**Hand-over after the visit: 48 V battery module for 19-inch cabinets**

The customer fits small inverters and telecom supplies and wants a lithium battery module that slides into the same cabinet. Installers add modules as the load grows, often a flat one beside full ones. We expect 4,000 a year.

**Energy and power**
- At least 4.5 kWh. The inverters accept 42 to 60 V.
- 2 kW steadily and 4 kW for five minutes, down to the last of the charge.
- Ten years of daily cycling.

**Fit**
- 4U bay, 177.8 mm high. The cabinet's support rails stand 7.4 mm above its foot. Posts are 450 mm apart, with M6 hole columns at 465.1 mm.
- At most 550 mm deep over everything but the plugs.
- At most 55 kg, for a two-person lift.
- Power cables have the 8 mm push-lock swivel plug: nose 15 mm across and 20 long, hook 11 mm ahead of its shoulder. Each pole needs two outlets, so that modules can be chained. No plug carries over 100 A.
- RJ45 data links to the next modules and the inverter, and two alarm contacts on a 3.81 mm plug.

**Surroundings**
- Indoor rooms and shelters, -10 to 45 °C, charging only above freezing. No fan. IP20 with the plugs out.
- Road transport fully assembled: 15 g, 11 ms half-sine.
- If a cell vents, the gas must not come out at the installer or pass through the electronics.
- The main fuse must be replaceable with hand tools.

**Price**
Dealers will pay about €900. That leaves some €150 for everything except cells and electronics.

**Who makes it**
We are a mid-sized maker of power cabinets, with sheet-metal, machining and assembly halls. Regular suppliers do castings, forgings, mouldings, extrusions, press work, rubber, springs, coatings and loaded circuit boards.

The designer's answer:

**What the inverter and the road ask**

1. **Sixteen cells.** Sixteen LiFePO4 cells of 3.2 V and 100 Ah give 51.2 V and 5.12 kWh. Between 2.7 and 3.65 V a cell, the string runs from 43.2 to 58.4 V. Fifteen would sink to 40.5 V and seventeen would rise to 62 V, both outside the window.
2. **Currents.** At 43.2 V, 2 kW takes 46 A and 4 kW takes 93 A. I size for 50 A steady and 100 A peak. With an estimated 14 milliohm in all, the loss is 0.014 × 100² = 140 W at the peak and 35 W steadily. A short at the sockets gives 58.4 / 0.014 = 4.2 kA. The low-cell limit is read at the cell taps under load, so the 43.2 V already allow for the cells' own share of the 14 milliohm, about 16 × 0.5 = 8. The other 6 take 0.6 V at 100 A and leave an empty string 42.6 V at the sockets.
3. **Forces.** A 15 g half-sine can be amplified about 1.7 times, to 25.5 g. A row of eight cells, 8 × 1.98 = 15.8 kg, then pushes up with 4.0 kN. One handle may take the whole weight, 450 N. I allow 100 N for a plug pushed home or a cable tugged.

**Thirty-two kilograms of cells between two posts**

4. **Two rows across the case, electronics in front.** A row is 411 mm long, 431 with its end plates, and fits the 435 mm inside a 438 mm body. Rows running front to back would need 431 + 108 mm for the electronics bay and 40 for the handles, about 580 in all. Electronics beside such rows would save depth, but would put the cells some 55 mm off the middle of a two-person lift. Electronics above the cells fail on height: board, spacers and heat sink take 32.6 mm, and the bay leaves 26 above the hold-down bars.
5. **A folded steel case.** Tray 1.5 mm, lid 1.2, front panel and bulkhead 2, all DC01. The price aim rules out casting tools for so large a box. Countersunk screws leave floor and sides flush. The lid is screwed through the side and rear walls, so it also ties them together.
6. **Ears.** They measure 482.6 mm over all. Their slots lie 43.4 and 119.6 mm above the underside; on the rails that is 50.8 and 127.0, which are rack hole positions.

**Cells that swell, jump and vent**

7. **Squeezed rows.** Foam pads 2.4 mm thick are pressed to 1.5 between cells. At 0.16 MPa over 160 × 115.5 mm they hold 3.0 kN. Four pad grades take up the cells' thickness tolerance. Two stainless loops, 25 × 0.6, hold each row between extruded 6061 end plates. For an old, swollen row I estimate 15 kN, or 15,000 / (4 × 25 × 0.6) = 250 MPa in the loops. Quarter-hard 301 yields at about 515, but its welds are softer and must be pull-tested at 3.75 kN a strand.
8. **One bar holds down and ducts.** A top-hat bar of S355 spans each row. The 4.0 kN over 421 mm bends it with 209 N m. At its weakest section, a hole at mid-span, that gives about 270 MPa against a yield of 355. Its hollow covers all eight vents and leads gas to slots in the side walls.
9. **One cell link.** The rows are spaced 171.5 mm apart, which is the 120 mm pole span plus the 51.5 mm cell pitch. The same aluminium link therefore joins cells and rows, and one die makes all 15. At 30 × 2 mm it carries 1.7 A/mm²; a 4 mm hump lets it give.

**Letting 100 A out, and stopping it**

10. **Transistors as the switch.** A contactor would do, but its coil draws power all day, and limiting the charge of a flat module needs transistors anyway. Six 100 V MOSFETs block charge and six 150 V ones block discharge. The second bank must stand a reversed source: 58.4 + 58.4 = 117 V.
11. **A flat module beside full ones.** A 10 A limiter bridges the charge bank until the modules are level. Its diode and capacitors lie across the sockets, behind a 16 A fuse of their own.
12. **Main fuse.** A 160 A, 80 V strip fuse that breaks 6 kA covers the 4.2 kA short at the sockets, and bolts from above onto post insulators. A short right behind it meets little more than the cells' 8 milliohm and could reach 58.4 / 0.008 = 7.3 kA, so a fuse that breaks more must take its place.
13. **Copper bars, 25 × 2 mm.** They carry 2 A/mm² between joints. Their folds and detours give, so that a pushed panel loads the board's solder pins less.
14. **Four equal sockets.** A PA6-GF30 body is moulded over a copper pin. The 15.2 mm bore takes the plug's nose, and a latch ring all round lets the hook catch at any angle. One mould, shot in red and black, serves the price aim; the cost is that only colour tells the pole.
15. **Heat without a fan.** The MOSFETs press through a soft pad on an upright-finned sink. Slots 3 mm wide, low and high in both side walls, let air pass.

**Making 4,000 a year**

- Tray: turret-punched, so that slots, screw seats and lid ledges come from one set-up; then folded and powder-coated.
- Lid, panel, bulkhead, hold-down bars and main bars: laser-cut and folded; in the first three, folds end in open reliefs.
- Ears, links, end terminals, bridges, board terminals and sense tabs: stamped.
- Pins: turned from 14 mm bar, tail milled flat.
- Socket bodies, caps and cell holders: moulded, the bodies and holders with draft.
- End plates and heat sink: sawn from extrusions.
- Handles: bent from 10 mm rod and tapped.
- Service cover: laser-cut flat; floor liner: routed.
- Pads, gaskets, film, side liners and cell cover: die-cut.
- Circuit boards: FR4, etched and loaded.
- Bought: cells, straps, fuses, insulators, MOSFETs, jacks, switches, lamps and screws.

**Putting it together with live cells**

1. Gauge the cells, pick pads, stack and press each row, and drop the straps over.
2. Away from the cells, build holders, links, hold-down bars and fused sense leads as one unit. Test it, then pour the sealant.
3. Set this on the rows, weld the links and screw down the bars.
4. Fit the bulkhead with its BMS into the tray, then the finished front and the ears.
5. Lower the stack and bolt it to the floor studs.
6. Bolt the main bars, at the BMS last. Plug in the front cables, fit the cell cover, then the main fuse, and plug in the sense harness last.
7. Fit the lid and test.

**Check against the brief**

| Target | Verdict |
|---|---|
| 4.5 kWh | met when new: 5.12 kWh nominal |
| 42 to 60 V | 43.2 to 58.4 V at the cells; an estimated 42.6 V at the sockets under full load, to be tested at the inverter's end of the cables |
| 2 kW; 4 kW for 5 min | currents met at 43.2 V (46 and 93 A); heating to be tested |
| Ten years' cycling | to be tested; at 80%, the usual end of life, 4.1 kWh are left, so the customer must say whether the 4.5 apply until then |
| 4U bay, posts, hole columns | met: 163 high, 170.4 with the rails; 442 wide between the posts, over the ears' legs |
| 550 deep | met: 495 over the handles |
| 55 kg | estimated 45.8 kg, of which cells 31.7; to be weighed |
| Plugs, 100 A each | pin at 2.0 A/mm² below its bored tip; heating and latch to be tested. In a chain, the plug nearest the inverter carries the sum of the modules; the firmware must hold that to 100 A, which is still open |
| Data links, alarm contacts | met: three RJ45 jacks, one 4-way header |
| -10 to 45 °C without a fan | to be tested |
| IP20 | caps on the pins, slots 3 mm; to be tested with the finger |
| 15 g shock | bar calculated; whole module to be tested |
| Vent gas | leaves at the sides, behind the bulkhead; missed while the ducts leak, then to be tested |
| Fuse by hand tools | met, with the module drawn out |
| €150 | not costed; parts and labour must be priced before release; served by the sheet case, single link and shared socket mould |

**Trade-offs and open points**

- A cable can be plugged to the wrong pole; the branch fuse then blows, and the plug can arc in the installer's hand. Plugs and sockets must be keyed by pole without hindering the swivel, which takes a mould insert and the customer's agreement to coded plugs in place of the one in the brief.
- The lid's side and rear screws mean that the module leaves the cabinet for a fuse change.
- Welded cells are exchanged only as a whole stack.
- Each gas duct ends 1 mm short of the wall, and its gasket 0.6 mm short of the end plates, so some gas can leak into the cell space, and from there over the bulkhead to the electronics. The ducts must be sealed to end plates and walls, and the bulkhead closed at its lower corners and up to the lid, around terminals and leads.
- The limiter, the temperature cut-offs, the low-cell sleep and the 100 A limit of a chain depend on firmware still to be written.
- The plug's sizes need checking against its supplier's drawing before the socket mould is cut.

**Still to do**

The model that follows has none of this yet, and each point holds up its release:

1. Agree coded plugs with the customer, then key the power sockets.
2. Seal the gas path, then vent a cell in it.
3. Write the firmware and prove its cut-offs.
4. Choose a main fuse that breaks 7.3 kA.

design.py (build123d, millimetres) builds the pieces and their assembly, and ends with product, the parts list, where each made piece names the folder of its shop programs. Its other words: bodies: what moves as one, the first standing still; joins: how the copies of a body hold; joints: a tree, each at 0 in the pose drawn; after: joints that move first; holds_by: the pair that keeps a setting, or hand, or load; stops: copies that meet at the end of a range; order: each copy with the way it comes from, and how far; show: about six seconds of the product at work; comes_out: pulls right out; in_place: wound, tied or threaded where it sits; yearly: how many are made in a year; spec: the ratings, loads, sizes and flows of such a product; tools: tool points with their payload; harnesses: wires and cables with their ends, holds and runs, cut to length. Part 1 of 3:

FILE: design.py
"""Rack battery module: 16 LiFePO4 cells of 100 Ah in series, 51.2 V, 5.12 kWh.

x runs right from the middle, y back from the front face, z up from the underside.
"""

import math

from build123d import *


# ---- Case
WIDTH, DEPTH, HEIGHT = 438, 455, 163
TRAY_T, LID_T, PANEL_T, EAR_T = 1.5, 1.2, 2, 2  # sheet thicknesses
BEND_R = 1.5
PUNCH_R = 1  # the tightest corner of a stamped outline
CORNER_RELIEF, CORNER_GAP, RELIEF_W = 4.5, 0.3, 2  # every fold ends in an open relief
INNER_W = WIDTH - 2 * TRAY_T
WALL_PLAY = 0.4  # between the tray's walls and the flanges of lid, panel and bulkhead, for the powder and the scatter of their bends
NESTED_W = INNER_W - 2 * WALL_PLAY
SET_BACK = PANEL_T + BEND_R  # tray and lid begin behind the panel's rounded edge
PANEL_FLANGE, LID_FLANGE = 24, 18
PANEL_H = HEIGHT - TRAY_T - LID_T
PANEL_RELIEF = 4  # its corners and its notch are cut through the whole bend
NOTCH_Z, NOTCH_H = 68, 8  # a notch in the panel's right edge
VENT_W, VENT_PITCH = 3, 8
SIDE_VENT_Y, SIDE_VENT_ZS, SIDE_VENT_L, SIDE_VENTS = 56, (30, 100), 30, 7  # below the level of the bare end terminals
OUTLET_PITCH, OUTLET_L, OUTLETS = 6, 19, 5  # way out for vent gas, at both ends of each hold-down bar
LEDGE, RAMP_ANGLE, REAR_LEDGE_SPAN = (16, 4, 2), 45, 280  # lanced bridges on which the lid's flanges stand

# ---- Fasteners
# Torques in N m: M3 0.5, M4 1.2 (0.6 on the sockets' nylon), M5 3, M6 6, M8 12. Steel screws without a conical or serrated washer have thread lock.
# The cell cover's nylon screws go in dry, at 0.15: thread lock would crack its polycarbonate.
CLEARANCE = {4: 4.5, 5: 5.5, 6: 6.6, 8: 9}
PITCH = {3: 0.5, 4: 0.7, 5: 0.8, 6: 1, 8: 1.25}
CLINCH = {4: (5.4, 7.9, 2), 5: (6.4, 8.7, 2), 6: (8.7, 11, 4)}  # shank, body, height
CLINCH_SHANK_L = 0.9
STANDOFF_D = {3: 4.2, 4: 7.1}  # clinch standoffs
PAN_HEAD = {3: (5.6, 2.4), 4: (8, 3.1), 5: (9.5, 3.7)}  # ISO 7045
CAP_HEAD = {3: 5.5, 5: 8.5}  # ISO 4762
HEX_HEAD = {6: (10, 4), 8: (13, 5.3)}  # ISO 4017
WASHER = {5: (5.3, 10, 1), 6: (6.4, 14, 1.5), 8: (8.4, 18, 2)}  # M5 to ISO 7089, the others DIN 6796, drawn flat
SUNK_HEAD_D, CASE_SCREW_L, EAR_SCREW_L = 6.6, 8, 10  # small-head countersunk M4
STUD, STUD_FLANGE_H = {3: (5, 6.5, 5), 5: (7.1, 9, 7.5)}, 0.8  # tapped weld studs, ISO 13918: shank, flange, depth of thread
FRONT_SCREW_Y = 14.5
EAR_SCREW_ZS = [HEIGHT / 2 + 41 * (k - 1.5) for k in range(4)]
CROSS_SCREW_XS = (-170, 0, 170)  # in the floor and along the rear
LID_SCREW_YS, LID_SCREW_DROP = (50, 175, 300, 425), 11
LID_SCREW_Z = HEIGHT - LID_SCREW_DROP

# ---- Rack ears, to IEC 60297: they keep the module in the middle of a 4U bay, on cabinet rails that are set 7.4 above the bay's foot
RACK_W, RACK_COLUMNS, RACK_HOLE_PITCH = 482.6, 465.1, 76.2
RACK_SLOT = (11, 7)
EAR_LEG, EAR_CORNER_R = 22, 3

# ---- Handles
HANDLE_X, HANDLE_SPAN, HANDLE_REACH, HANDLE_D, HANDLE_R = 200.5, 117, 35, 10, 15
HANDLE_TAP, HANDLE_DRILL = 11, 14
HANDLE_WASHER = (5.3, 15, 2)  # DIN 7349, spreads a sideways push into the panel

# ---- Power sockets; heights count outward from the panel's face
SOCKET_Z, SOCKET_PITCH = 37, 40
PLUS_X, MINUS_X = -136, -46  # middles of the red and the black pair
SOCKET_XS = [x + s * SOCKET_PITCH / 2 for x in (PLUS_X, MINUS_X) for s in (-1, 1)]
FLANGE, FLANGE_R, FLANGE_TOP = (32, 38), 5, 4
FLANGE_SCREWS = (21, 26)
# All four take the push-lock swivel plug of the 8 mm battery storage connector; the poles differ in colour only
PLUG_NOSE_D, PLUG_HOOK, PLUG_PLAY = 15, 11, 0.2  # its nose is 20 long, and its hook catches so far ahead of its shoulder
BARREL_D, BARREL_BORE, BARREL_TOP = 19, PLUG_NOSE_D + PLUG_PLAY, 27  # the bore at its floor, where it is narrowest
RING_D, RING_LAND, RING_BEVEL = 22, 1, 3  # the plug's hook rides up the bevel and drops behind the ring
RING_AT = BARREL_TOP - PLUG_HOOK + PLUG_PLAY
WELL_RISE, LEAD_IN = 0.2, 0.4  # the bore's floor above the flange; chamfers at its mouth and on the cap's stem
SPIGOT_D, SPIGOT_L, SOCKET_HOLE = 20.4, 10.5, 21
GROOVE_R, GROOVE_W, GROOVE_DEPTH = 8, 1, 1.5  # lengthens the creepage path
GASKET_T, GASKET_GAP = 2, 1.5  # free and squeezed
FOOT_D, FOOT_PLAY, SOCKET_ROOT_R = 6.6, 0.4, 0.8  # four feet reach through the gasket and bear on the panel
PIN_D, PIN_TOP = 8, 22.5
PIN_CHAMFER, PIN_ROOT_R = 0.5, 0.8
COLLAR_D, COLLAR_TOP, NECK_D, NECK_AT, NECK_L = 14, 2, 12, -2.5, 3
TAIL_T, TAIL_FROM, TAIL_END, TAIL_HOLE_Y = 7, 8, 31, 24
CAP_H, CAP_R = 3, 1.2
PIN_BORE, PIN_BORE_L, RECESS_D, RECESS_AT, RECESS_L = 4, 9, 4.9, 5.8, 2.5  # the cap snaps into this recess
STEM_W, STEM_L, STEM_SLOT, STEM_PLAY = 2.6, 8, 1.6, 0.2
DRAFT, SLIDE_DRAFT = 1, 0.6  # the flange's face falls to both sides, so that the mould's slides come free

# ---- Controls and ports, as x and z on the panel
CONTROL_Z = 118.5
DIP_X, DIP_SIZE, DIP_PITCH, DIP_WAYS = 91, 12.6, 2.54, 4
SLIDER, SLIDER_TRAVEL, SLIDER_SUNK = (1.4, 2, 2.6), 3, 2
LEVEL_LED_XS = [107.5 + 6 * k for k in range(4)]
ALARM_LED_X, RUN_LED_X = 135.5, 141.5
LED_D, LED_PROUD = 3, 1.5
LED_SPACER_D, LED_SPACER_L = 4.4, 5.5
ROCKER_X, ROCKER_BEZEL = 160, (11.5, 19, 1.5)
ROCKER_BODY, ROCKER_WELL = (9, 16, 12), (7.4, 14.4, 5)
ROCKER_SWING, ROCKER_PIVOT_D, ROCKER_PIVOT_L = 20, 1.6, 8.4
BARB_H, BARB_L, BARB_W = 0.6, 5, 4
ROCKER_TAB, ROCKER_TAB_PITCH = (2.8, 0.5, 6), 7
PADDLE, BEZEL_R = (7, 13, 3.6), 1
PADDLE_SUNK, PADDLE_HOLLOW, SWITCH_PLAY = 2, 0.8, 0.1
RESET_AT, RESET_HOLE = (141, 101.5), 2
RESET_BODY, PLUNGER_D, PLUNGER_L, PLUNGER_SUNK, RESET_TRAVEL = (6, 6, 3.5), 3.4, 3, 1, 0.3
COVER_AT, COVER, COVER_T, COVER_R, COVER_SCREWS = (131, 79), (65, 32), 1.5, 2.5, 52
COVER_SCREW_L = 8
SERVICE_WINDOW, SERVICE_HEADER, SERVICE_PINS = (36, 20), (20.3, 8.9, 9), (5, 2)
HEADER_WALL, HEADER_PIN_SUNK = 1.2, 1
JACK_XS, JACK_Z, JACK = (60.5, 87.5, 122), 35, (16.8, 21.4, 16.5)
JACK_MOUTH = ((11.9, 7), (6.3, 9.6), (4, 12))  # IEC 60603-7: widths of plug and latch steps, heights from the sill
JACK_SILL, JACK_MOUTH_DEPTH = -2.5, 14  # depth
JACK_WIRE, JACK_WIRE_PITCH = (0.45, 1.2, 9), 1.02
JACK_PEG, JACK_PEG_SPAN, JACK_PEG_RISE, JACK_PEG_HOLE = (3.1, 3), 11.43, 2, 3.25  # two pegs take the plug's side loads
JACK_TAB_SPAN, JACK_TAB_DROP, JACK_TAB_HOLE = 15.8, 2, 1.6  # the shield's solder tabs
CONTACT_AT, CONTACT, CONTACT_PITCH, CONTACT_WAYS = (156, 29), (16.6, 7.25, 9.2), 3.81, 4  # takes the usual 3.81 screw plug
CONTACT_WELL, HEADER_PIN = (3, 5.2, 7), 0.8
EARTH_AT = (179.5, 17.5)
WINDOW_PLAY = 0.3

# ---- Boards behind the panel: left, bottom, right, top
BOARD_T, BOARD_R, BOARD_HOLE, STUD_HOLE = 1.6, 2, 3.2, 3.5  # the wider holes take up the scatter of welded studs
INDICATOR_BOARD, INDICATOR_STUD_L = (73, 95, 153, 135), 6
INDICATOR_STUDS = [(x, z) for x in (77, 149) for z in (99, 131)]
PORT_BOARD, PORT_STUD_L = (42, 16, 173, 92), 14
PORT_STUDS = [(x, z) for x in (46, 105, 169) for z in (21, 60)]
CONTACT_BOARD = [middle + s * half for s in (-1, 1) for middle, half in zip(CONTACT_AT, (12, 5))]
STACKER, STACKER_SPAN = (2.54, 5.08, 5.08), 19.5  # two pin strips carry the contact board, and bring its header out to the panel's face
STACKER_PIN, STACKER_TAIL, STACKER_HOLE = 0.64, 3, 1
INDICATOR_Y, PORT_Y = PANEL_T + INDICATOR_STUD_L, PANEL_T + PORT_STUD_L  # the faces that carry the parts
CONTACT_Y = PORT_Y - STACKER[2] - BOARD_T

# ---- Cell stack: two rows of eight
CELL_T, CELL_W, CELL_H, CELL_R = 50, 160, 115.5, 3
POLE_SPAN, POLE_D, POLE_H, POLE_SEAT, POLE_SEAT_H = 120, 18, 3, 24, 1.2
CELL_VENT, CELL_VENT_DEPTH = (24, 14), 0.6
ROW_CELLS = 8
SEPARATOR_T, FLOOR_LINER_T, SIDE_LINER_T, SIDE_LINER_H = 0.25, 1, 0.5, 110
PAD_T, PAD_GAP = 2.4, 1.5  # the foam pad between two cells of nominal size: free, and squeezed
# The pads are the row's selective shims too: its cells are gauged together, and for each 0.5 that they are over or under size one pad is a grade
# thinner or thicker. Over the cells' whole tolerance a new row then holds 2.7 to 3.3 kN, and one that has swollen by 5 under 15 kN.
CELL_TOLERANCE, PAD_GRADES = 0.5, (0.8, 1.6, PAD_T, 3.2)
CELL_PITCH = CELL_T + PAD_GAP
CELL_XS = [CELL_PITCH * (k - (ROW_CELLS - 1) / 2) for k in range(ROW_CELLS)]
GAP_XS = [x + CELL_PITCH / 2 for x in CELL_XS[:-1]]
ROW_L = ROW_CELLS * CELL_PITCH - PAD_GAP + 2 * SEPARATOR_T
ROW_W = CELL_W + 2 * SIDE_LINER_T
ROW_PITCH = POLE_SPAN + CELL_PITCH  # one size of link spans two cells or two rows
STACK_Y = 280
ROW_YS = (STACK_Y - ROW_PITCH / 2, STACK_Y + ROW_PITCH / 2)
FRONT_POLE_Y, REAR_POLE_Y = ROW_YS[0] - POLE_SPAN / 2, ROW_YS[1] + POLE_SPAN / 2
CELL_Z = TRAY_T + FLOOR_LINER_T
SHOULDER_Z = CELL_Z + CELL_H
POLE_Z = SHOULDER_Z + POLE_H
PLATE_T, PLATE_H, PLATE_WALL = 10, 119.5, 3
PLATE_R, PLATE_EDGE_R, PLATE_VOID_R = 4, 0.5, 1.5
PLATE_VOID_SPAN, PLATE_VOID_L = 20, 17  # solid toward the straps, where the shear is: 185 MPa at 15 kN
PLATE_X = (ROW_L + PLATE_T) / 2
PLATE_TOP = CELL_Z + PLATE_H
STACK_BOLT_SPAN, STACK_BOLT_L, STACK_STUD_L = 140, 110, 18
STACK_PLAY = 1.3  # on the span of the floor studs: 0.2 for the straps' length, 0.4 for the studs' template, 0.6 for the straps' stretch
PILOT_D, PILOT_L, DRILL_POINT, STUD_NOTCH = STUD[5][0] + STACK_PLAY, 19, 118, 10
PLATE_TAP, LIFTING_SPAN = 14, 74  # M6 for the rods of the lifting frame on which the stack is lowered into the tray
STRAP_W, STRAP_T, STRAP_ZS = 25, 0.6, (18, 78)  # steel loops, welded to size: they set the row's length
HOLDER_T, HOLDER_PLAY, SKIRT_H, RIB_T, RIB_H, RIB_ROOT_R = 2, 0.6, 4, 1.4, 3.5, 0.6
HOLDER_L = ROW_L - 2 * HOLDER_PLAY
POLE_WINDOW, POLE_RIB_L, VENT_WINDOW = 26, 36, (26, 18)
EYE, EYE_OPENING, EYE_OFFSET = (10, 3, 4), (6, 2.4), 36  # tie eyes for the sense leads
HOLD_W, HOLD_H, HOLD_T, HOLD_L, HOLD_R, HOLD_CORNER_R = 62, 22, 1.5, 433, 2.5, 1.5
DUCT_W, HOLD_SCREW_SPAN, FORK_PLAY = 27, 48, 0.25
DUCT_Z, HOLD_TOP = PLATE_TOP + (HOLD_H - HOLD_T) / 2, PLATE_TOP + HOLD_H
VENT_GASKET = (HOLDER_L, HOLD_W, 3)  # free; the bar's brims squeeze it by a third
PLATE_PORTS = {5: HOLD_SCREW_SPAN, 6: LIFTING_SPAN}  # thread and span of the pairs in the plate's top
TRUNK_X = GAP_XS[2]  # the sense trunk crosses the bars here
GUARD, GUARD_T, GUARD_R, GUARD_STANDOFF_L = (410, 330), 1, 6, 14
GUARD_HOLE, GUARD_SCREW_L = 5, 8  # nylon M4 screws of 190 N press the cover onto its standoffs with under 10 MPa
GUARD_SCREW_XS = GAP_XS[::3]
GUARD_Z = HOLD_TOP - HOLD_T + GUARD_STANDOFF_L
LINK_W, LINK_T, LINK_END, LINK_SIGHT, LINK_R = 30, 2, 13, 4, 3
HUMP_H, HUMP_TOP, HUMP_ANGLE = 4, 11, 45
HUMP_FOOT = HUMP_TOP / 2 + HUMP_H / math.tan(math.radians(HUMP_ANGLE))
LINK_TOP = POLE_Z + LINK_T
THERMISTOR, THERMISTOR_LINKS = (4, 10, 2.5), (4, 6, 12, 14)
THERMISTOR_OFFSET = (14, 10)  # beside the hump, toward the tie eyes
TAB_T, TAB_PAD, TAB_R, TAB_PILOT, TAB_NECK, TAB_INSET = 0.3, 5, 1, 1.5, 1.8, 4.5
CRADLE_AT, CRADLE_L, CRADLE_H = 4.5, 3, 1.8  # the fuse of a sense lead is soldered into this part of its tab
TAP_FUSE_D, TAP_FUSE_L, TAP_FUSE_AT, TAP_FUSE_Z, TAP_FUSE_WIRE = 3.4, 16, 11.5, 2.2, 0.6  # the sleeve covers fuse, splice and 4 of the lead's insulation
SEAL_W, SEAL_L, SEAL_H, SEAL_R = 8, 22, 5, 2.5

# ---- Electronics bay
BULKHEAD_Y, BULKHEAD_T, BULKHEAD_TOP, BULKHEAD_FLANGE = 108, 2, 154, 22  # y of its rear face
BULKHEAD_SCREW_Y, BULKHEAD_SCREW_ZS = 94.5, (25, 70)
PASS_W, PASS_Z, PASS_R, PASS_DROP = 24, 138, 2, 3  # the sense trunk's notch in the bulkhead; that in the BMS board lies lower
SHELF_XS, SHELF_REACH = ((-212, -100), (155, 212)), 39
POST_D, POST_WAIST, POST_H, POST_RIM, POST_THREAD = 26, 22, 30, 7, 12
# An end terminal may lie 2 off its post, any way: stack 0.65, studs 0.2, post 0.2, bulkhead 0.2, welding fixture 0.3, hump 0.3
SHELF_HOLE, END_TERMINAL_HOLE = 8.4, 12
END_OFFSET = 2  # its strip lies so far left of pole and post, and then clears the fuse's body too
SHELF_Z = POLE_Z - POST_H
BAR_Y = 83  # the line of the posts
FUSE_SPAN, FUSE_STRIP, FUSE_BODY = 61, (81, 20, 1), (30, 22, 10)  # strip fuse 61, M8
POST_XS = (CELL_XS[0], CELL_XS[0] + FUSE_SPAN, CELL_XS[-1])
BAR_W, BAR_T, BAR_R, BAR_CORNER_R = 25, 2, 2, 2
RISER_Y, TONGUE_Y = 63, 44.5  # the positive bar drops here; the bars meet the bridges there
ARM_Y, ARM_W = 78, 10  # rear edge of the runs that lead from the posts to the BMS; width of the plus one, which carries 10 A
LUG_HOLE = 8  # over a board terminal's M6 bolt, for errors of height and side
BRIDGE_L = 62
BRIDGE_Z = SOCKET_Z + TAIL_T / 2
BMS_BOARD, BMS_STANDOFF_L = (-96, 10, 152, BULKHEAD_TOP), 10
BMS_SCREWS = [(-91, 18), (-91, 118), (-66, 118), (-1, 18), (-1, 113), (20, 124), (107, 149), (147, 18), (147, 116), (147, 149)]
BMS_NOTCH = (TRUNK_X - PASS_W / 2, PASS_Z - PASS_DROP, TRUNK_X + PASS_W / 2)
BMS_Y = BULKHEAD_Y - BMS_STANDOFF_L - BOARD_T  # the face that carries the parts
TERMINAL_SPOTS = ((20, 106), (127, 138), (-80, 138))  # x and z: to the black sockets, to the stack's minus, to plus behind the fuse
TERMINAL_W, TERMINAL_L, TERMINAL_H = 26, 20, 12
TERMINAL_PIN, TERMINAL_PIN_PITCH, TERMINAL_PIN_HOLE = (3, 4), 6, 3.9
TERMINAL_Y = BMS_Y - TERMINAL_H
SINK_AT, SINK_W, SINK_L, SINK_BASE = (72, 66), 62, 92, 5
FIN_H, FIN_ROOT, FIN_TIP, FINS = 22, 2, 1.2, 9
FIN_ROOT_R, FIN_TIP_R = 1, 0.5
SINK_SCREWS, SINK_SPACER = (52.5, 82), (3.2, 6, 4)
FET, FET_TAB, FET_LEAD, FET_LEAD_PITCH, FET_LEADS = (10.4, 9.9, 2.3), (0.7, 9.8, 0.5), (0.6, 0.8, 0.5), 1.2, 8  # TO-leadless
BANK_SPAN, FET_PITCH, BANK_FETS = 25, 14, 6
THERMAL_PAD = (38, 84, 2)  # free; the MOSFETs squeeze it by 0.3

# ---- Wiring: the boards' headers, as x and z, and their nets from pin 1 on
SENSE_HEADER, CONTROL_HEADER, DATA_HEADER, WAKE_HEADER = (TRUNK_X, 86), (-22, 110), (-22, 98), (-16, 87)  # on the BMS
INDICATOR_HEADER, PORT_HEADER = (108, 103), (76, 78)  # on the backs of their boards
TAP_NETS = [f"B{k}" for k in range(2 * ROW_CELLS + 1)]
SENSE_NETS = [*TAP_NETS, None, None, None, "NTC1", "GND", "NTC2", "GND", "NTC3", "GND", "NTC4", "GND"]  # empty ways part the top tap from minus
WAKE_NETS = ["WAKE_FEED", "WAKE"]
CONTROL_NETS = ["+3V3", "ADDR1", "ADDR2", "ADDR3", "ADDR4", "LEVEL1", "LEVEL2", "LEVEL3", "LEVEL4", "ALARM", "RUN", "RESET", "GND"]
DATA_NETS = ["+5V", "GND", "LINK_TX", "LINK_DE", "LINK_RX", "HOST_TX", "HOST_DE", "HOST_RX", "CAN_TX", "CAN_RX",
             "SERVICE_TX", "SERVICE_RX", "RELAY1", "RELAY2", "GND"]
CONTROL_AMPS, DATA_AMPS = 0.035, 0.35
TIE_MOUNT, MOUNT_BRIDGE, MOUNT_SLOT = (19, 19, 1.5), (9, 4, 4.5), (5, 4, 1.8)
TIE_MOUNT_SPOTS = ((35, 103), (50, 128))  # on the panel's back, for the control cable and the wake lead
EDGE_CLIP, CLIP_RISE, CLIP_R = (10, 8, 13), 4.5, 1  # carries the sense trunk through the bulkhead's notch, clear of its edges
LEAD_SLACK = 8  # from the last tie to a fuse or thermistor
CABLE_Y = 44  # the front cables cross the bay here, clear of the negative bar

ON_BASE = (Align.CENTER, Align.CENTER, Align.MIN)
HANGING = (Align.CENTER, Align.CENTER, Align.MAX)
SIDES = (-1, 1)


# ---------------------------------------------------------------- Places
def to_front(x, z, y=0):
    return Location((x, y, z), (90, 0, 0))


def to_rear(x, z, y):
    return Location((x, y, z), (-90, 0, 0))


def to_side(way, x, y, z):
    return Location((x, y, z), (0, 90 * way, 0))


def to_floor(x, y, z):
    return Location((x, y, z), (180, 0, 0))


def upright(x, y, z, turn=0):
    return Location((x, y, z), (0, 0, turn))


def sign(value):
    return 1 if value > 0 else -1


def corners(middle, span):
    return [(middle[0] + a * span[0] / 2, middle[1] + b * span[1] / 2) for a in SIDES for b in SIDES]


FLANGE_SCREW_SPOTS = [spot for x in SOCKET_XS for spot in corners((x, SOCKET_Z), FLANGE_SCREWS)]
FLANGE_SLOPES = [Plane.XY.offset(FLANGE_TOP).rotated((0, s * SLIDE_DRAFT, 0)) for s in SIDES]
HANDLE_SPOTS = corners((0, HEIGHT / 2), (2 * HANDLE_X, HANDLE_SPAN))
COVER_SPOTS = [(COVER_AT[0] + s * COVER_SCREWS / 2, COVER_AT[1]) for s in SIDES]
SLIDER_XS = [DIP_X + DIP_PITCH * (k - (DIP_WAYS - 1) / 2) for k in range(DIP_WAYS)]
STACKER_SPOTS = [(CONTACT_AT[0] + s * STACKER_SPAN / 2, CONTACT_AT[1]) for s in SIDES]
STACKER_HOLES = [(x, z + s * DIP_PITCH / 2) for x, z in STACKER_SPOTS for s in SIDES], STACKER_HOLE
JACK_PEGS = [(s * JACK_PEG_SPAN / 2, JACK_PEG_RISE) for s in SIDES]
JACK_TABS = [(s * JACK_TAB_SPAN / 2, -JACK_TAB_DROP) for s in SIDES]
TERMINAL_PINS = [(s * (TERMINAL_W - BAR_T) / 2, k * TERMINAL_PIN_PITCH) for s in SIDES for k in (-1, 0, 1)]
FET_ZS = [SINK_AT[1] + FET_PITCH * (k - (BANK_FETS - 1) / 2) for k in range(BANK_FETS)]
STACK_BOLT_SPOTS = [spot for y in ROW_YS for spot in corners((0, y), (2 * PLATE_X, STACK_BOLT_SPAN))]
HOLD_SCREW_SPOTS = [spot for y in ROW_YS for spot in corners((0, y), (2 * PLATE_X, HOLD_SCREW_SPAN))]
GUARD_SPOTS = [(x, y) for y in ROW_YS for x in GUARD_SCREW_XS]
EYES = [(x, s * EYE_OFFSET) for x in GAP_XS for s in SIDES]
LEDGE_Z = HEIGHT - LID_FLANGE - LEDGE[1] / 2
# The side ledges lie between the rows, so that the stack passes them
LEDGES = ([Plane((s * WIDTH / 2, STACK_Y, LEDGE_Z), x_dir=(0, s, 0), z_dir=(0, 0, 1)) for s in SIDES]
          + [Plane((s * REAR_LEDGE_SPAN / 2, DEPTH, LEDGE_Z), x_dir=(-1, 0, 0), z_dir=(0, 0, 1)) for s in SIDES])
# M6 joints: four socket tails, two bridge tongues, three board terminals
M6_SEATS = ([upright(x, TAIL_HOLE_Y, BRIDGE_Z + BAR_T) for x in SOCKET_XS]
            + [upright(x, TONGUE_Y, BRIDGE_Z + 2 * BAR_T) for x in (PLUS_X, MINUS_X)]
            + [to_front(x, z, TERMINAL_Y - BAR_T) for x, z in TERMINAL_SPOTS])
M8_SEATS = [(x, BAR_Y, LINK_TOP + t) for x, t in zip(POST_XS, (FUSE_STRIP[2], FUSE_STRIP[2], BAR_T))]

# The string zigzags from minus at the front right to plus at the front left: (x, y, turn) of cells 1 to 16.
CELL_SPOTS = [(x, y, 180 * (k % 2)) for k, x in enumerate(reversed(CELL_XS)) for y in (ROW_YS[::-1] if k % 2 else ROW_YS)]
LINK_SPOTS = [(a[0], STACK_Y, 90) if a[0] == b[0] else ((a[0] + b[0]) / 2, FRONT_POLE_Y if a[1] < STACK_Y else REAR_POLE_Y, 0)
              for a, b in zip(CELL_SPOTS, CELL_SPOTS[1:])]
THERMISTOR_SPOTS = [(x + sign(TRUNK_X - x) * THERMISTOR_OFFSET[0], y + sign(STACK_Y - y) * THERMISTOR_OFFSET[1])
                    for x, y, _ in (LINK_SPOTS[k - 1] for k in THERMISTOR_LINKS)]
END_SPOTS = [(x - END_OFFSET, FRONT_POLE_Y - CELL_PITCH / 2, -90) for x in (CELL_XS[-1], CELL_XS[0])]
# Taps 0 to 16 lie along the humps, clear of the laser welds; their leads leave toward the trunk or the tie eyes
TAB_PLACES = [upright(x, y, LINK_TOP + HUMP_H, 90 * sign(x - TRUNK_X) if turn else 90 - 90 * sign(STACK_Y - y)) * Pos(0, TAB_INSET - LINK_W / 2)
              for x, y, turn in (END_SPOTS[0], *LINK_SPOTS, END_SPOTS[1])]

# Countersunk screws, each at the outer face and pointing out of it
EAR_SCREWS = [to_side(s, s * (WIDTH / 2 + EAR_T), FRONT_SCREW_Y, z) for s in SIDES for z in EAR_SCREW_ZS]
SILL_SCREWS = [to_floor(x, FRONT_SCREW_Y, 0) for x in CROSS_SCREW_XS]
WALL_SCREWS = [to_side(s, s * WIDTH / 2, BULKHEAD_SCREW_Y, z) for s in SIDES for z in BULKHEAD_SCREW_ZS]
FOOT_SCREWS = [to_floor(x, BULKHEAD_SCREW_Y, 0) for x in CROSS_SCREW_XS]
BULKHEAD_SCREWS = WALL_SCREWS + FOOT_SCREWS
LID_SCREWS = ([to_side(s, s * WIDTH / 2, y, LID_SCREW_Z) for s in SIDES for y in LID_SCREW_YS]
              + [to_rear(x, LID_SCREW_Z, DEPTH) for x in CROSS_SCREW_XS])


def behind(screws, grip):
    """The places of the clinch nuts that these screws reach through so much sheet."""
    return [place * to_floor(0, 0, -grip) for place in screws]


PANEL_NUTS = behind(EAR_SCREWS, EAR_T + TRAY_T + WALL_PLAY + PANEL_T) + behind(SILL_SCREWS, TRAY_T + PANEL_T)
BULKHEAD_NUTS = behind(WALL_SCREWS, TRAY_T + WALL_PLAY + BULKHEAD_T) + behind(FOOT_SCREWS, TRAY_T + BULKHEAD_T)
LID_NUTS = behind(LID_SCREWS, TRAY_T + WALL_PLAY + LID_T)


# ---------------------------------------------------------------- Sketches
def bent_section(plane, points, thickness, radius):
    """The section of a sheet whose middle line runs through the points."""
    line = [Vector(point) for point in points]
    ways = [(b - a).normalized() for a, b in zip(line, line[1:])]
    left, right = [], []
    for point, before, after in zip(line, ways[:1] + ways, ways + ways[-1:]):
        mitre = Vector(0, 0, thickness / 2).cross(before + after) / (1 + before.dot(after))
        left.append((point + mitre, before.cross(after).Z))
        right.insert(0, (point - mitre, after.cross(before).Z))
    with BuildSketch(plane) as section:
        Polygon(*[corner for corner, _ in reversed(left + right)], align=None)
        for corner, inward in left[1:-1] + right[1:-1]:
            fillet(section.vertices().sort_by_distance(corner)[0], radius if inward > 0 else radius + thickness)
    return section.sketch


def half_section(points):
    """Radii and heights of a round piece, to be revolved about z."""
    with BuildSketch(Plane.XZ) as section:
        Polygon(*points, align=None)
    return section.sketch


def humped_line(start, end):
    """The middle line of a cell link, with its hump at 0."""
    low, high = LINK_T / 2, LINK_T / 2 + HUMP_H
    return [(start, low), (-HUMP_FOOT, low), (-HUMP_TOP / 2, high), (HUMP_TOP / 2, high), (HUMP_FOOT, low), (end, low)]


def cross_recess(d, top):
    with BuildSketch(Plane.XY.offset(top)) as cross:
        Rectangle(d, d / 4)
        Rectangle(d / 4, d)
    return cross.sketch


def lean(height, angle=DRAFT):
    return height * math.tan(math.radians(angle))


def long_edges(builder, axis, at):
    """The edges of a pan that lie at this level, without those of its corner reliefs."""
    return builder.edges().filter_by_position(axis, at - 0.01, at + 0.01).filter_by(lambda edge: edge.length > HEIGHT / 2)


# ---------------------------------------------------------------- Case
def make_tray():
    with BuildPart() as tray:
        with Locations((0, SET_BACK, 0)):
            Box(WIDTH, DEPTH - SET_BACK, HEIGHT, align=(Align.CENTER, Align.MIN, Align.MIN))
        with Locations((0, 0, TRAY_T)):
            Box(INNER_W, DEPTH - TRAY_T, HEIGHT, align=(Align.CENTER, Align.MIN, Align.MIN), mode=Mode.SUBTRACT)
        with Locations(*[(s * WIDTH / 2, DEPTH, 0) for s in SIDES]):
            Box(2 * CORNER_RELIEF, 2 * CORNER_RELIEF, 2 * CORNER_RELIEF, mode=Mode.SUBTRACT)
        with Locations(*[(s * (INNER_W - CORNER_GAP) / 2, DEPTH, 0) for s in SIDES]):
            Box(CORNER_GAP, 2 * CORNER_RELIEF, HEIGHT, align=ON_BASE, mode=Mode.SUBTRACT)
        fillet(long_edges(tray, Axis.Z, TRAY_T).sort_by(Axis.Y)[1:], BEND_R)
        fillet(long_edges(tray, Axis.Z, 0).sort_by(Axis.Y)[1:], BEND_R + TRAY_T)
        with BuildSketch(Plane.YZ):
            with Locations(*[(SIDE_VENT_Y, z) for z in SIDE_VENT_ZS]), GridLocations(VENT_PITCH, 0, SIDE_VENTS, 1):
                SlotOverall(SIDE_VENT_L, VENT_W, rotation=90)
            with Locations(*[(y, DUCT_Z) for y in ROW_YS]), GridLocations(OUTLET_PITCH, 0, OUTLETS, 1):
                SlotOverall(OUTLET_L, VENT_W, rotation=90)
            with Locations(*[(FRONT_SCREW_Y, z) for z in EAR_SCREW_ZS]):
                Circle(CLEARANCE[4] / 2)
        extrude(amount=WIDTH / 2, both=True, mode=Mode.SUBTRACT)
        for level, mode in ((TRAY_T, Mode.ADD), (0, Mode.SUBTRACT)):
            with BuildSketch(*LEDGES):
                with Locations((0, level)):
                    Trapezoid(LEDGE[0] + 2 * lean(level - TRAY_T / 2, RAMP_ANGLE / 2), LEDGE[2], RAMP_ANGLE, align=(Align.CENTER, Align.MIN))
            extrude(amount=LEDGE[1] / 2, both=True, mode=mode)
        with Locations(*SILL_SCREWS, *BULKHEAD_SCREWS, *LID_SCREWS):
            CounterSinkHole(CLEARANCE[4] / 2, SUNK_HEAD_D / 2, TRAY_T, 90)
    return tray.part


def make_lid():
    """Its flanges drop between the tray's walls onto their ledges; its front edge, by which it is lifted, lies on the panel."""
    rear, flange_from = DEPTH - TRAY_T - WALL_PLAY, PANEL_FLANGE + RELIEF_W
    with BuildPart() as lid:
        with Locations((0, flange_from, 0)):
            Box(NESTED_W, rear - flange_from, LID_FLANGE, align=(Align.CENTER, Align.MIN, Align.MAX))
        with Locations((0, 0, -LID_T)):
            Box(NESTED_W - 2 * LID_T, rear - LID_T, LID_FLANGE, align=(Align.CENTER, Align.MIN, Align.MAX), mode=Mode.SUBTRACT)
        with BuildSketch():
            with Locations((0, SET_BACK)):
                Rectangle(NESTED_W, PANEL_FLANGE - SET_BACK, align=(Align.CENTER, Align.MIN))
                Rectangle(NESTED_W - 2 * SET_BACK, flange_from - SET_BACK, align=(Align.CENTER, Align.MIN))
        extrude(amount=-LID_T)
        with Locations(*[(s * NESTED_W / 2, rear, 0) for s in SIDES]):
            Box(2 * CORNER_RELIEF, 2 * CORNER_RELIEF, LID_FLANGE, align=HANGING, mode=Mode.SUBTRACT)
        fillet(long_edges(lid, Axis.Z, -LID_T).sort_by(Axis.Y)[1:], BEND_R)
        fillet(long_edges(lid, Axis.Z, 0).sort_by(Axis.Y)[1:], BEND_R + LID_T)
        with Locations((0, 0, -HEIGHT)), Locations(*LID_NUTS):
            Hole(CLINCH[4][0] / 2, LID_T)
    return lid.part


def make_front_panel():
    middle = TRAY_T + PANEL_H / 2
    play = 2 * WINDOW_PLAY
    with BuildPart() as panel:
        with Locations((0, 0, middle)):
            Box(NESTED_W, PANEL_FLANGE, PANEL_H, align=(Align.CENTER, Align.MIN, Align.CENTER))
        with Locations((0, PANEL_T, middle)):
            Box(NESTED_W - 2 * PANEL_T, PANEL_FLANGE, PANEL_H - 2 * PANEL_T, align=(Align.CENTER, Align.MIN, Align.CENTER), mode=Mode.SUBTRACT)
        with BuildSketch(Plane.XZ):
            with Locations(*corners((0, middle), (NESTED_W, PANEL_H))):
                Rectangle(2 * (PANEL_T + CORNER_GAP), 2 * (PANEL_T + CORNER_GAP))
        extrude(amount=-PANEL_FLANGE, mode=Mode.SUBTRACT)
        with Locations(*[(x, 0, z) for x, z in corners((0, middle), (NESTED_W, PANEL_H))]):
            Box(2 * PANEL_RELIEF, 2 * PANEL_RELIEF, 2 * PANEL_RELIEF, mode=Mode.SUBTRACT)
        fillet(long_edges(panel, Axis.Y, PANEL_T), BEND_R)
        fillet(long_edges(panel, Axis.Y, 0), BEND_R + PANEL_T)
        with Locations((NESTED_W / 2, 0, NOTCH_Z)):
            Box(2 * PANEL_RELIEF, 2 * PANEL_RELIEF, NOTCH_H, mode=Mode.SUBTRACT)
        with BuildSketch(Plane.XZ):
            with Locations(*[(x, SOCKET_Z) for x in SOCKET_XS]):
                Circle(SOCKET_HOLE / 2)
            with Locations(*FLANGE_SCREW_SPOTS, *COVER_SPOTS):
                Circle(CLINCH[4][0] / 2)
            with Locations(*HANDLE_SPOTS):
                Circle(CLEARANCE[5] / 2)
            with Locations(EARTH_AT):
                Circle(CLINCH[5][0] / 2)
            with Locations((DIP_X, CONTROL_Z)):
                Rectangle(DIP_SIZE + play, DIP_SIZE + play)
            with Locations(*[(x, CONTROL_Z) for x in (*LEVEL_LED_XS, ALARM_LED_X, RUN_LED_X)]):
                Circle((LED_D + play) / 2)
            with Locations((ROCKER_X, CONTROL_Z)):
                Rectangle(ROCKER_BODY[0] + WINDOW_PLAY, ROCKER_BODY[1] + WINDOW_PLAY)
            with Locations(RESET_AT):
                Circle(RESET_HOLE / 2)
            with Locations(COVER_AT):
                Rectangle(*SERVICE_WINDOW)
            with Locations(*[(x, JACK_Z) for x in JACK_XS]):
                Rectangle(JACK[0] + play, JACK[1] + play)
            with Locations(CONTACT_AT):
                Rectangle(CONTACT[0] + play, CONTACT[1] + play)
        extrude(amount=-PANEL_T, mode=Mode.SUBTRACT)
        with Locations(*PANEL_NUTS):
            Hole(CLINCH[4][0] / 2, PANEL_T)
    return panel.part


def make_rack_ear():
    """The right ear, about the middle of its heel; turned over, it is the left one."""
    reach = (RACK_W - WIDTH) / 2
    with BuildPart() as ear:
        line = [(reach, EAR_T / 2), (EAR_T / 2, EAR_T / 2), (EAR_T / 2, EAR_LEG)]
        extrude(bent_section(Plane.XY, line, EAR_T, BEND_R), HEIGHT / 2, both=True)
        fillet(ear.edges().filter_by(Axis.Y).group_by(Axis.X)[-1] + ear.edges().filter_by(Axis.X).group_by(Axis.Y)[-1], EAR_CORNER_R)
        with BuildSketch(Plane.XZ):
            with Locations(((RACK_COLUMNS - WIDTH) / 2, 0)), GridLocations(0, RACK_HOLE_PITCH, 1, 2):
                SlotOverall(*RACK_SLOT)
        extrude(amount=-EAR_T, mode=Mode.SUBTRACT)
        with Locations(*[to_side(1, EAR_T, FRONT_SCREW_Y, z - HEIGHT / 2) for z in EAR_SCREW_ZS]):
            CounterSinkHole(CLEARANCE[4] / 2, SUNK_HEAD_D / 2, EAR_T, 90)
    return ear.part


def make_service_cover():
    with BuildPart() as cover:
        with BuildSketch():
            RectangleRounded(*COVER, COVER_R)
            with GridLocations(COVER_SCREWS, 0, 2, 1):
                Circle(CLEARANCE[4] / 2, mode=Mode.SUBTRACT)
        extrude(amount=COVER_T)
    return cover.part


def make_handle():
    half = HANDLE_SPAN / 2
    with BuildPart() as handle:
        with BuildLine(Plane.YZ):
            FilletPolyline((-half, 0), (-half, HANDLE_REACH), (half, HANDLE_REACH), (half, 0), radius=HANDLE_R)
        with BuildSketch():
            with Locations((0, -half)):
                Circle(HANDLE_D / 2)
        sweep()
        with GridLocations(0, HANDLE_SPAN, 1, 2):
            Hole((5 - PITCH[5]) / 2, HANDLE_DRILL)
            Hole(5 / 2, HANDLE_TAP)
    return handle.part


def make_bulkhead():
    """Parts the cells from the electronics; its web carries the BMS, its two shelves the post insulators."""
    half, edge = BULKHEAD_T / 2, NESTED_W / 2
    web, side_top = edge - CORNER_RELIEF, SHELF_Z - CORNER_RELIEF
    left, right = SHELF_XS[0][1] + RELIEF_W, SHELF_XS[1][0] - RELIEF_W
    low = TRAY_T + CORNER_RELIEF
    with BuildPart() as bulkhead:
        line = [(half - edge, -BULKHEAD_FLANGE), (half - edge, -half), (edge - half, -half), (edge - half, -BULKHEAD_FLANGE)]
        extrude(bent_section(Plane.XY.offset(low), line, BULKHEAD_T, BEND_R), side_top - low, dir=(0, 0, 1))
        line = [(-BULKHEAD_FLANGE, TRAY_T + half), (-half, TRAY_T + half), (-half, low)]
        extrude(bent_section(Plane.YZ, line, BULKHEAD_T, BEND_R), web, both=True)
        line = [(-SHELF_REACH, SHELF_Z - half), (-half, SHELF_Z - half), (-half, side_top)]
        for start, end in SHELF_XS:
            extrude(bent_section(Plane.YZ.offset(start), line, BULKHEAD_T, BEND_R), end - start, dir=(1, 0, 0))
        with BuildSketch(Plane.XZ) as crest:
            with Locations((left, side_top)):
                Rectangle(right - left, BULKHEAD_TOP - side_top, align=Align.MIN)
            with Locations((TRUNK_X, PASS_Z)):
                Rectangle(PASS_W, PASS_W, align=(Align.CENTER, Align.MIN), mode=Mode.SUBTRACT)
            fillet(crest.vertices().filter_by_position(Axis.Y, SHELF_Z, HEIGHT), PASS_R)
        extrude(amount=BULKHEAD_T)
        with BuildSketch(Plane.XZ):
            with Locations(*BMS_SCREWS):
                Circle(STANDOFF_D[3] / 2)
        extrude(amount=BULKHEAD_T, mode=Mode.SUBTRACT)
        with Locations((0, -BULKHEAD_Y, 0)):
            with Locations(*BULKHEAD_NUTS):
                Hole(CLINCH[4][0] / 2, BULKHEAD_T)
            with Locations(*[(x, BAR_Y, SHELF_Z) for x in POST_XS]):
                Hole(SHELF_HOLE / 2, BULKHEAD_T)
    return bulkhead.part


# ---------------------------------------------------------------- Power socket
def make_socket_pin():
    """A contact pin, two collars that lock it in the moulding, and a flat tail tapped M6."""
    with BuildPart() as pin:
        with Locations((0, 0, -TAIL_END)):
            Cylinder(COLLAR_D / 2, TAIL_END + COLLAR_TOP, align=ON_BASE)
        Cylinder(PIN_D / 2, PIN_TOP, align=ON_BASE)
        tail, shoulder, tip = pin.edges().filter_by(GeomType.CIRCLE).group_by(Axis.Z)
        chamfer(tail + tip, PIN_CHAMFER)
        fillet(shoulder.sort_by(SortBy.RADIUS)[0], PIN_ROOT_R)
        with BuildSketch(Plane.XY.offset(NECK_AT)):
            Circle(COLLAR_D / 2)
            Circle(NECK_D / 2, mode=Mode.SUBTRACT)
        extrude(amount=NECK_L / 2, both=True, mode=Mode.SUBTRACT)
        with Locations((0, 0, -TAIL_FROM)), GridLocations(0, TAIL_T + COLLAR_D, 1, 2):
            Box(COLLAR_D, COLLAR_D, TAIL_END, align=HANGING, mode=Mode.SUBTRACT)
        with Locations(to_front(0, -TAIL_HOLE_Y)):
            Hole(6 / 2)
        with Locations((0, 0, PIN_TOP)):
            Hole(PIN_BORE / 2, PIN_BORE_L)
        with Locations((0, 0, PIN_TOP - RECESS_AT)):
            Cylinder(RECESS_D / 2, RECESS_L, align=HANGING, mode=Mode.SUBTRACT)
    return pin.part


def make_socket_body():
    """One moulding for both poles, in red and in black."""
    barrel, spigot, ring = BARREL_D / 2, SPIGOT_D / 2, RING_D / 2
    bevel_top, hub, hub_top = RING_AT + RING_LAND + RING_BEVEL, ring + SOCKET_ROOT_R, FLANGE_TOP - lean(FLANGE[0], SLIDE_DRAFT)
    well, mouth = (BARREL_BORE / 2, FLANGE_TOP + WELL_RISE), (BARREL_BORE / 2 + lean(BARREL_TOP - FLANGE_TOP, SLIDE_DRAFT), BARREL_TOP)
    with BuildPart() as body:
        with BuildSketch(Plane.XY.offset(FLANGE_TOP)):
            RectangleRounded(*FLANGE, FLANGE_R)
        extrude(amount=GASKET_GAP - FLANGE_TOP, taper=DRAFT)
        for slope in FLANGE_SLOPES:
            split(bisect_by=slope, keep=Keep.BOTTOM)
        with BuildSketch(Plane.XZ) as section:
            Polygon((0, -SPIGOT_L), (spigot - lean(SPIGOT_L + GASKET_GAP), -SPIGOT_L), (spigot, GASKET_GAP), (hub, GASKET_GAP),
                    (hub, hub_top), (barrel, hub_top), (barrel, RING_AT), (ring, RING_AT), (ring, RING_AT + RING_LAND), (barrel, bevel_top),
                    (barrel - lean(BARREL_TOP - bevel_top), BARREL_TOP), mouth, well, (0, well[1]), align=None)
            for root in ((spigot, GASKET_GAP), (barrel, hub_top), well):
                fillet(section.vertices().sort_by_distance(root)[0], SOCKET_ROOT_R)
            fillet(section.vertices().sort_by_distance((barrel, RING_AT))[0], SOCKET_ROOT_R / 2)
        revolve(axis=Axis.Z)
        chamfer(body.edges().group_by(Axis.Z)[-1], LEAD_IN)
        with BuildSketch(Plane.XY.offset(GASKET_GAP)):
            with GridLocations(*FLANGE_SCREWS, 2, 2):
                Circle(FOOT_D / 2)
        extrude(amount=-GASKET_GAP, taper=DRAFT)
        fillet(body.edges(Select.LAST).group_by(Axis.Z)[-1], SOCKET_ROOT_R / 2)
        with BuildSketch(Plane.XY.offset(-SPIGOT_L)):
            Circle(GROOVE_R + GROOVE_W)
            Circle(GROOVE_R, mode=Mode.SUBTRACT)
        extrude(amount=GROOVE_DEPTH, mode=Mode.SUBTRACT)
        fillet(body.edges(Select.LAST).group_by(Axis.Z)[-1], SOCKET_ROOT_R / 2)
        with GridLocations(*FLANGE_SCREWS, 2, 2):
            Hole(CLEARANCE[4] / 2)
        add(make_socket_pin(), mode=Mode.SUBTRACT)
    return body.part


def make_touch_cap():
    """Keeps a finger off the pin's tip; the two barbed legs of its stem snap into the pin."""
    stem, barb, catch = (PIN_BORE - STEM_PLAY) / 2, (RECESS_D - STEM_PLAY) / 2, -RECESS_AT - STEM_PLAY
    with BuildPart() as cap:
        revolve(half_section([(0, -STEM_L), (stem - LEAD_IN / 2, -STEM_L), (barb, catch - LEAD_IN), (barb, catch), (stem, catch), (stem, 0), (0, 0)]), Axis.Z)
        Box(RECESS_D, STEM_W, STEM_L, align=HANGING, mode=Mode.INTERSECT)
        with BuildSketch(Plane.XZ):
            with Locations((0, -STEM_L)):
                SlotOverall(2 * (STEM_L - STEM_PLAY), STEM_SLOT, rotation=90)
        extrude(amount=STEM_W, both=True, mode=Mode.SUBTRACT)
        Cylinder(PIN_D / 2 - PIN_CHAMFER, CAP_H, align=ON_BASE)
        fillet(cap.edges().sort_by(Axis.Z)[-1], CAP_R)
    return cap.part


def make_socket_gasket():
    with BuildPart() as gasket:
        with BuildSketch():
            RectangleRounded(*FLANGE, FLANGE_R)
            Circle(SPIGOT_D / 2 + SOCKET_ROOT_R, mode=Mode.SUBTRACT)
            with GridLocations(*FLANGE_SCREWS, 2, 2):
                Circle(FOOT_D / 2 + FOOT_PLAY, mode=Mode.SUBTRACT)
        extrude(amount=GASKET_T)
    return gasket.part


# ---------------------------------------------------------------- Cell stack
def cut_sheet(length, width, thickness):
    with BuildPart() as sheet:
        with BuildSketch():
            RectangleRounded(length, width, CELL_R)
        extrude(amount=thickness)
    return sheet.part


def make_separator():
    return cut_sheet(CELL_H, CELL_W, SEPARATOR_T)


def make_swell_pad():
    return cut_sheet(CELL_H, CELL_W, PAD_T)


def make_side_liner():
    return cut_sheet(ROW_L, SIDE_LINER_H, SIDE_LINER_T)


def make_floor_liner():
    """Cells and end plates stand on it; its notches clear the flanges of the floor studs."""
    with BuildPart() as liner:
        add(cut_sheet(ROW_L + 2 * PLATE_T, ROW_PITCH + ROW_W + 2 * CELL_R, FLOOR_LINER_T))
        with BuildSketch():
            with Locations(*[(x + sign(x) * STUD_NOTCH / 2, y - STACK_Y) for x, y in STACK_BOLT_SPOTS]):
                SlotOverall(2 * STUD_NOTCH, STUD_NOTCH)
        extrude(amount=FLOOR_LINER_T, mode=Mode.SUBTRACT)
    return liner.part

def make_end_plate():
    """A hollow extrusion, with its rounded corners toward +x under the straps."""
    with BuildPart() as plate:
        with BuildSketch() as section:
            Rectangle(PLATE_T, ROW_W)
            fillet(section.vertices().group_by(Axis.X)[-1], PLATE_R)
            fillet(section.vertices().group_by(Axis.X)[0], PLATE_EDGE_R)
            with GridLocations(0, PLATE_VOID_SPAN, 1, 2):
                RectangleRounded(PLATE_T - 2 * PLATE_WALL, PLATE_VOID_L, PLATE_VOID_R, mode=Mode.SUBTRACT)
            with GridLocations(0, STACK_BOLT_SPAN, 1, 2):
                Circle((5 + STACK_PLAY) / 2, mode=Mode.SUBTRACT)
            for d, span in PLATE_PORTS.items():
                with GridLocations(0, span, 1, 2):
                    Circle((d - PITCH[d]) / 2, mode=Mode.SUBTRACT)
        extrude(amount=PLATE_H)
        with GridLocations(0, STACK_BOLT_SPAN, 1, 2):
            Hole(PILOT_D / 2, PILOT_L)
            with Locations((0, 0, PILOT_L)):
                Cone(PILOT_D / 2, 0, lean(PILOT_D / 2, 90 - DRILL_POINT / 2), align=ON_BASE, mode=Mode.SUBTRACT)
        for d, span in PLATE_PORTS.items():
            with Locations((0, 0, PLATE_H)), GridLocations(0, span, 1, 2):
                Hole(d / 2, PLATE_TAP)
    return plate.part


def eye_openings():
    """The windows under the tie eyes, through which the mould's core forms them."""
    with BuildPart() as openings:
        with BuildSketch():
            with Locations(*EYES):
                Rectangle(EYE_OPENING[0], EYE_OPENING[0])
        extrude(amount=HOLDER_T + EYE_OPENING[1], taper=3 * DRAFT)
    return openings.part


def make_cell_holder():
    """Lies on a row's shoulders: ribs part the links, windows clear poles and vents, eyes take the ties."""
    top = Plane.XY.offset(HOLDER_T)
    width = CELL_W + 2 * (RIB_ROOT_R + HOLDER_T)
    with BuildPart() as holder:
        with BuildSketch():
            Rectangle(HOLDER_L, width)
            with GridLocations(CELL_PITCH, POLE_SPAN, ROW_CELLS, 2):
                RectangleRounded(POLE_WINDOW, POLE_WINDOW, CELL_R, mode=Mode.SUBTRACT)
            with GridLocations(CELL_PITCH, 0, ROW_CELLS, 1):
                SlotOverall(*VENT_WINDOW, rotation=90, mode=Mode.SUBTRACT)
        extrude(amount=HOLDER_T)
        with BuildSketch():
            with GridLocations(0, width - HOLDER_T, 1, 2):
                Rectangle(HOLDER_L, HOLDER_T)
        extrude(amount=-SKIRT_H, taper=DRAFT)
        fillet(long_edges(holder, Axis.Z, 0).filter_by(Axis.X).sort_by(Axis.Y)[1:-1], RIB_ROOT_R)
        with BuildSketch(top):
            with GridLocations(CELL_PITCH, POLE_SPAN, ROW_CELLS - 1, 2):
                Rectangle(RIB_T, POLE_RIB_L)
        extrude(amount=RIB_H, taper=DRAFT)
        fillet(holder.edges(Select.LAST).group_by(Axis.Z)[0].sort_by(Axis.X).sort_by(Axis.Y), RIB_ROOT_R)
        with BuildSketch(top):
            with Locations(*EYES):
                Rectangle(*EYE[:2])
        extrude(amount=EYE[2], taper=DRAFT)
        fillet(holder.edges(Select.LAST).filter_by_position(Axis.Y, -POLE_SPAN / 2, POLE_SPAN / 2).group_by(Axis.Z)[0], RIB_ROOT_R)
        add(eye_openings(), mode=Mode.SUBTRACT)
    return holder.part


def make_hold_down_bar():
    """A top-hat beam whose brims hold a row down in a shock of 26 g, and whose hollow leads vent gas to the side walls.

    Its ends are forked, so that the end plates move out freely as the cells swell; z = 0 lies on them."""
    side, low, high = (DUCT_W + HOLD_T) / 2, HOLD_T / 2, HOLD_H - HOLD_T / 2
    with BuildPart() as bar:
        line = [(-HOLD_W / 2, low), (-side, low), (-side, high), (side, high), (side, low), (HOLD_W / 2, low)]
        extrude(bent_section(Plane.YZ, line, HOLD_T, HOLD_R), HOLD_L / 2, both=True)
        brims = bar.edges().filter_by(Axis.Z).group_by(Axis.Y)
        fillet(brims[0] + brims[-1], HOLD_CORNER_R)
        with BuildSketch():
            with GridLocations(HOLD_L, HOLD_SCREW_SPAN, 2, 2):
                SlotCenterToCenter(HOLD_L - 2 * (PLATE_X - FORK_PLAY), CLEARANCE[5])
            with Locations(*[(x, 0) for x in GUARD_SCREW_XS]):
                Circle(STANDOFF_D[4] / 2)
        extrude(amount=HOLD_H, mode=Mode.SUBTRACT)
    return bar.part


def make_vent_gasket():
    """Lies on the holder as the floor of the gas duct, and seals under the hold-down bar's brims."""
    with BuildPart() as gasket:
        add(cut_sheet(*VENT_GASKET))
        with BuildSketch():
            with GridLocations(CELL_PITCH, 0, ROW_CELLS, 1):
                SlotOverall(*VENT_WINDOW, rotation=90)
        extrude(amount=VENT_GASKET[2], mode=Mode.SUBTRACT)
    return gasket.part


def make_cell_link():
    """Laser-welded to two poles; the hump gives as the cells swell."""
    end = CELL_PITCH / 2 + LINK_END
    with BuildPart() as link:
        extrude(bent_section(Plane.XZ, humped_line(-end, end), LINK_T, LINK_T), LINK_W / 2, both=True)
        ends = link.edges().filter_by(Axis.Z).group_by(Axis.X)
        fillet(ends[0] + ends[-1], LINK_R)
        with GridLocations(CELL_PITCH, 0, 2, 1):
            Hole(LINK_SIGHT / 2)
    return link.part


def make_end_terminal():
    """Welded to the string's last pole at -x, bolted to a post insulator at +x, where the fuse or the battery bar covers its oversize hole."""
    pole = -CELL_PITCH / 2
    post = pole + FRONT_POLE_Y - BAR_Y
    with BuildPart() as terminal:
        extrude(bent_section(Plane.XZ, humped_line(pole - LINK_END, post + LINK_END), LINK_T, LINK_T), LINK_W / 2, both=True)
        ends = terminal.edges().filter_by(Axis.Z).group_by(Axis.X)
        fillet(ends[0] + ends[-1], LINK_R)
        with Locations((pole, END_OFFSET)):
            Hole(LINK_SIGHT / 2)
        with Locations((post, END_OFFSET)):
            Hole(END_TERMINAL_HOLE / 2)
    return terminal.part


def make_sense_tab():
    """Nickel, which takes solder: its pad is welded to an aluminium link, and its fuse lies toward +y."""
    side, half = TAB_NECK / 2 + 1.5 * TAB_T, TAB_T / 2
    with BuildPart() as tab:
        with BuildSketch():
            RectangleRounded(TAB_PAD, TAB_PAD, TAB_R)
            Rectangle(TAB_NECK, CRADLE_AT, align=(Align.CENTER, Align.MIN))
            Circle(TAB_PILOT / 2, mode=Mode.SUBTRACT)
        extrude(amount=TAB_T)
        line = [(-side, CRADLE_H), (-side, half), (side, half), (side, CRADLE_H)]
        extrude(bent_section(Plane.XZ.offset(-CRADLE_AT), line, TAB_T, TAB_T), CRADLE_L, dir=(0, 1, 0))
    return tab.part
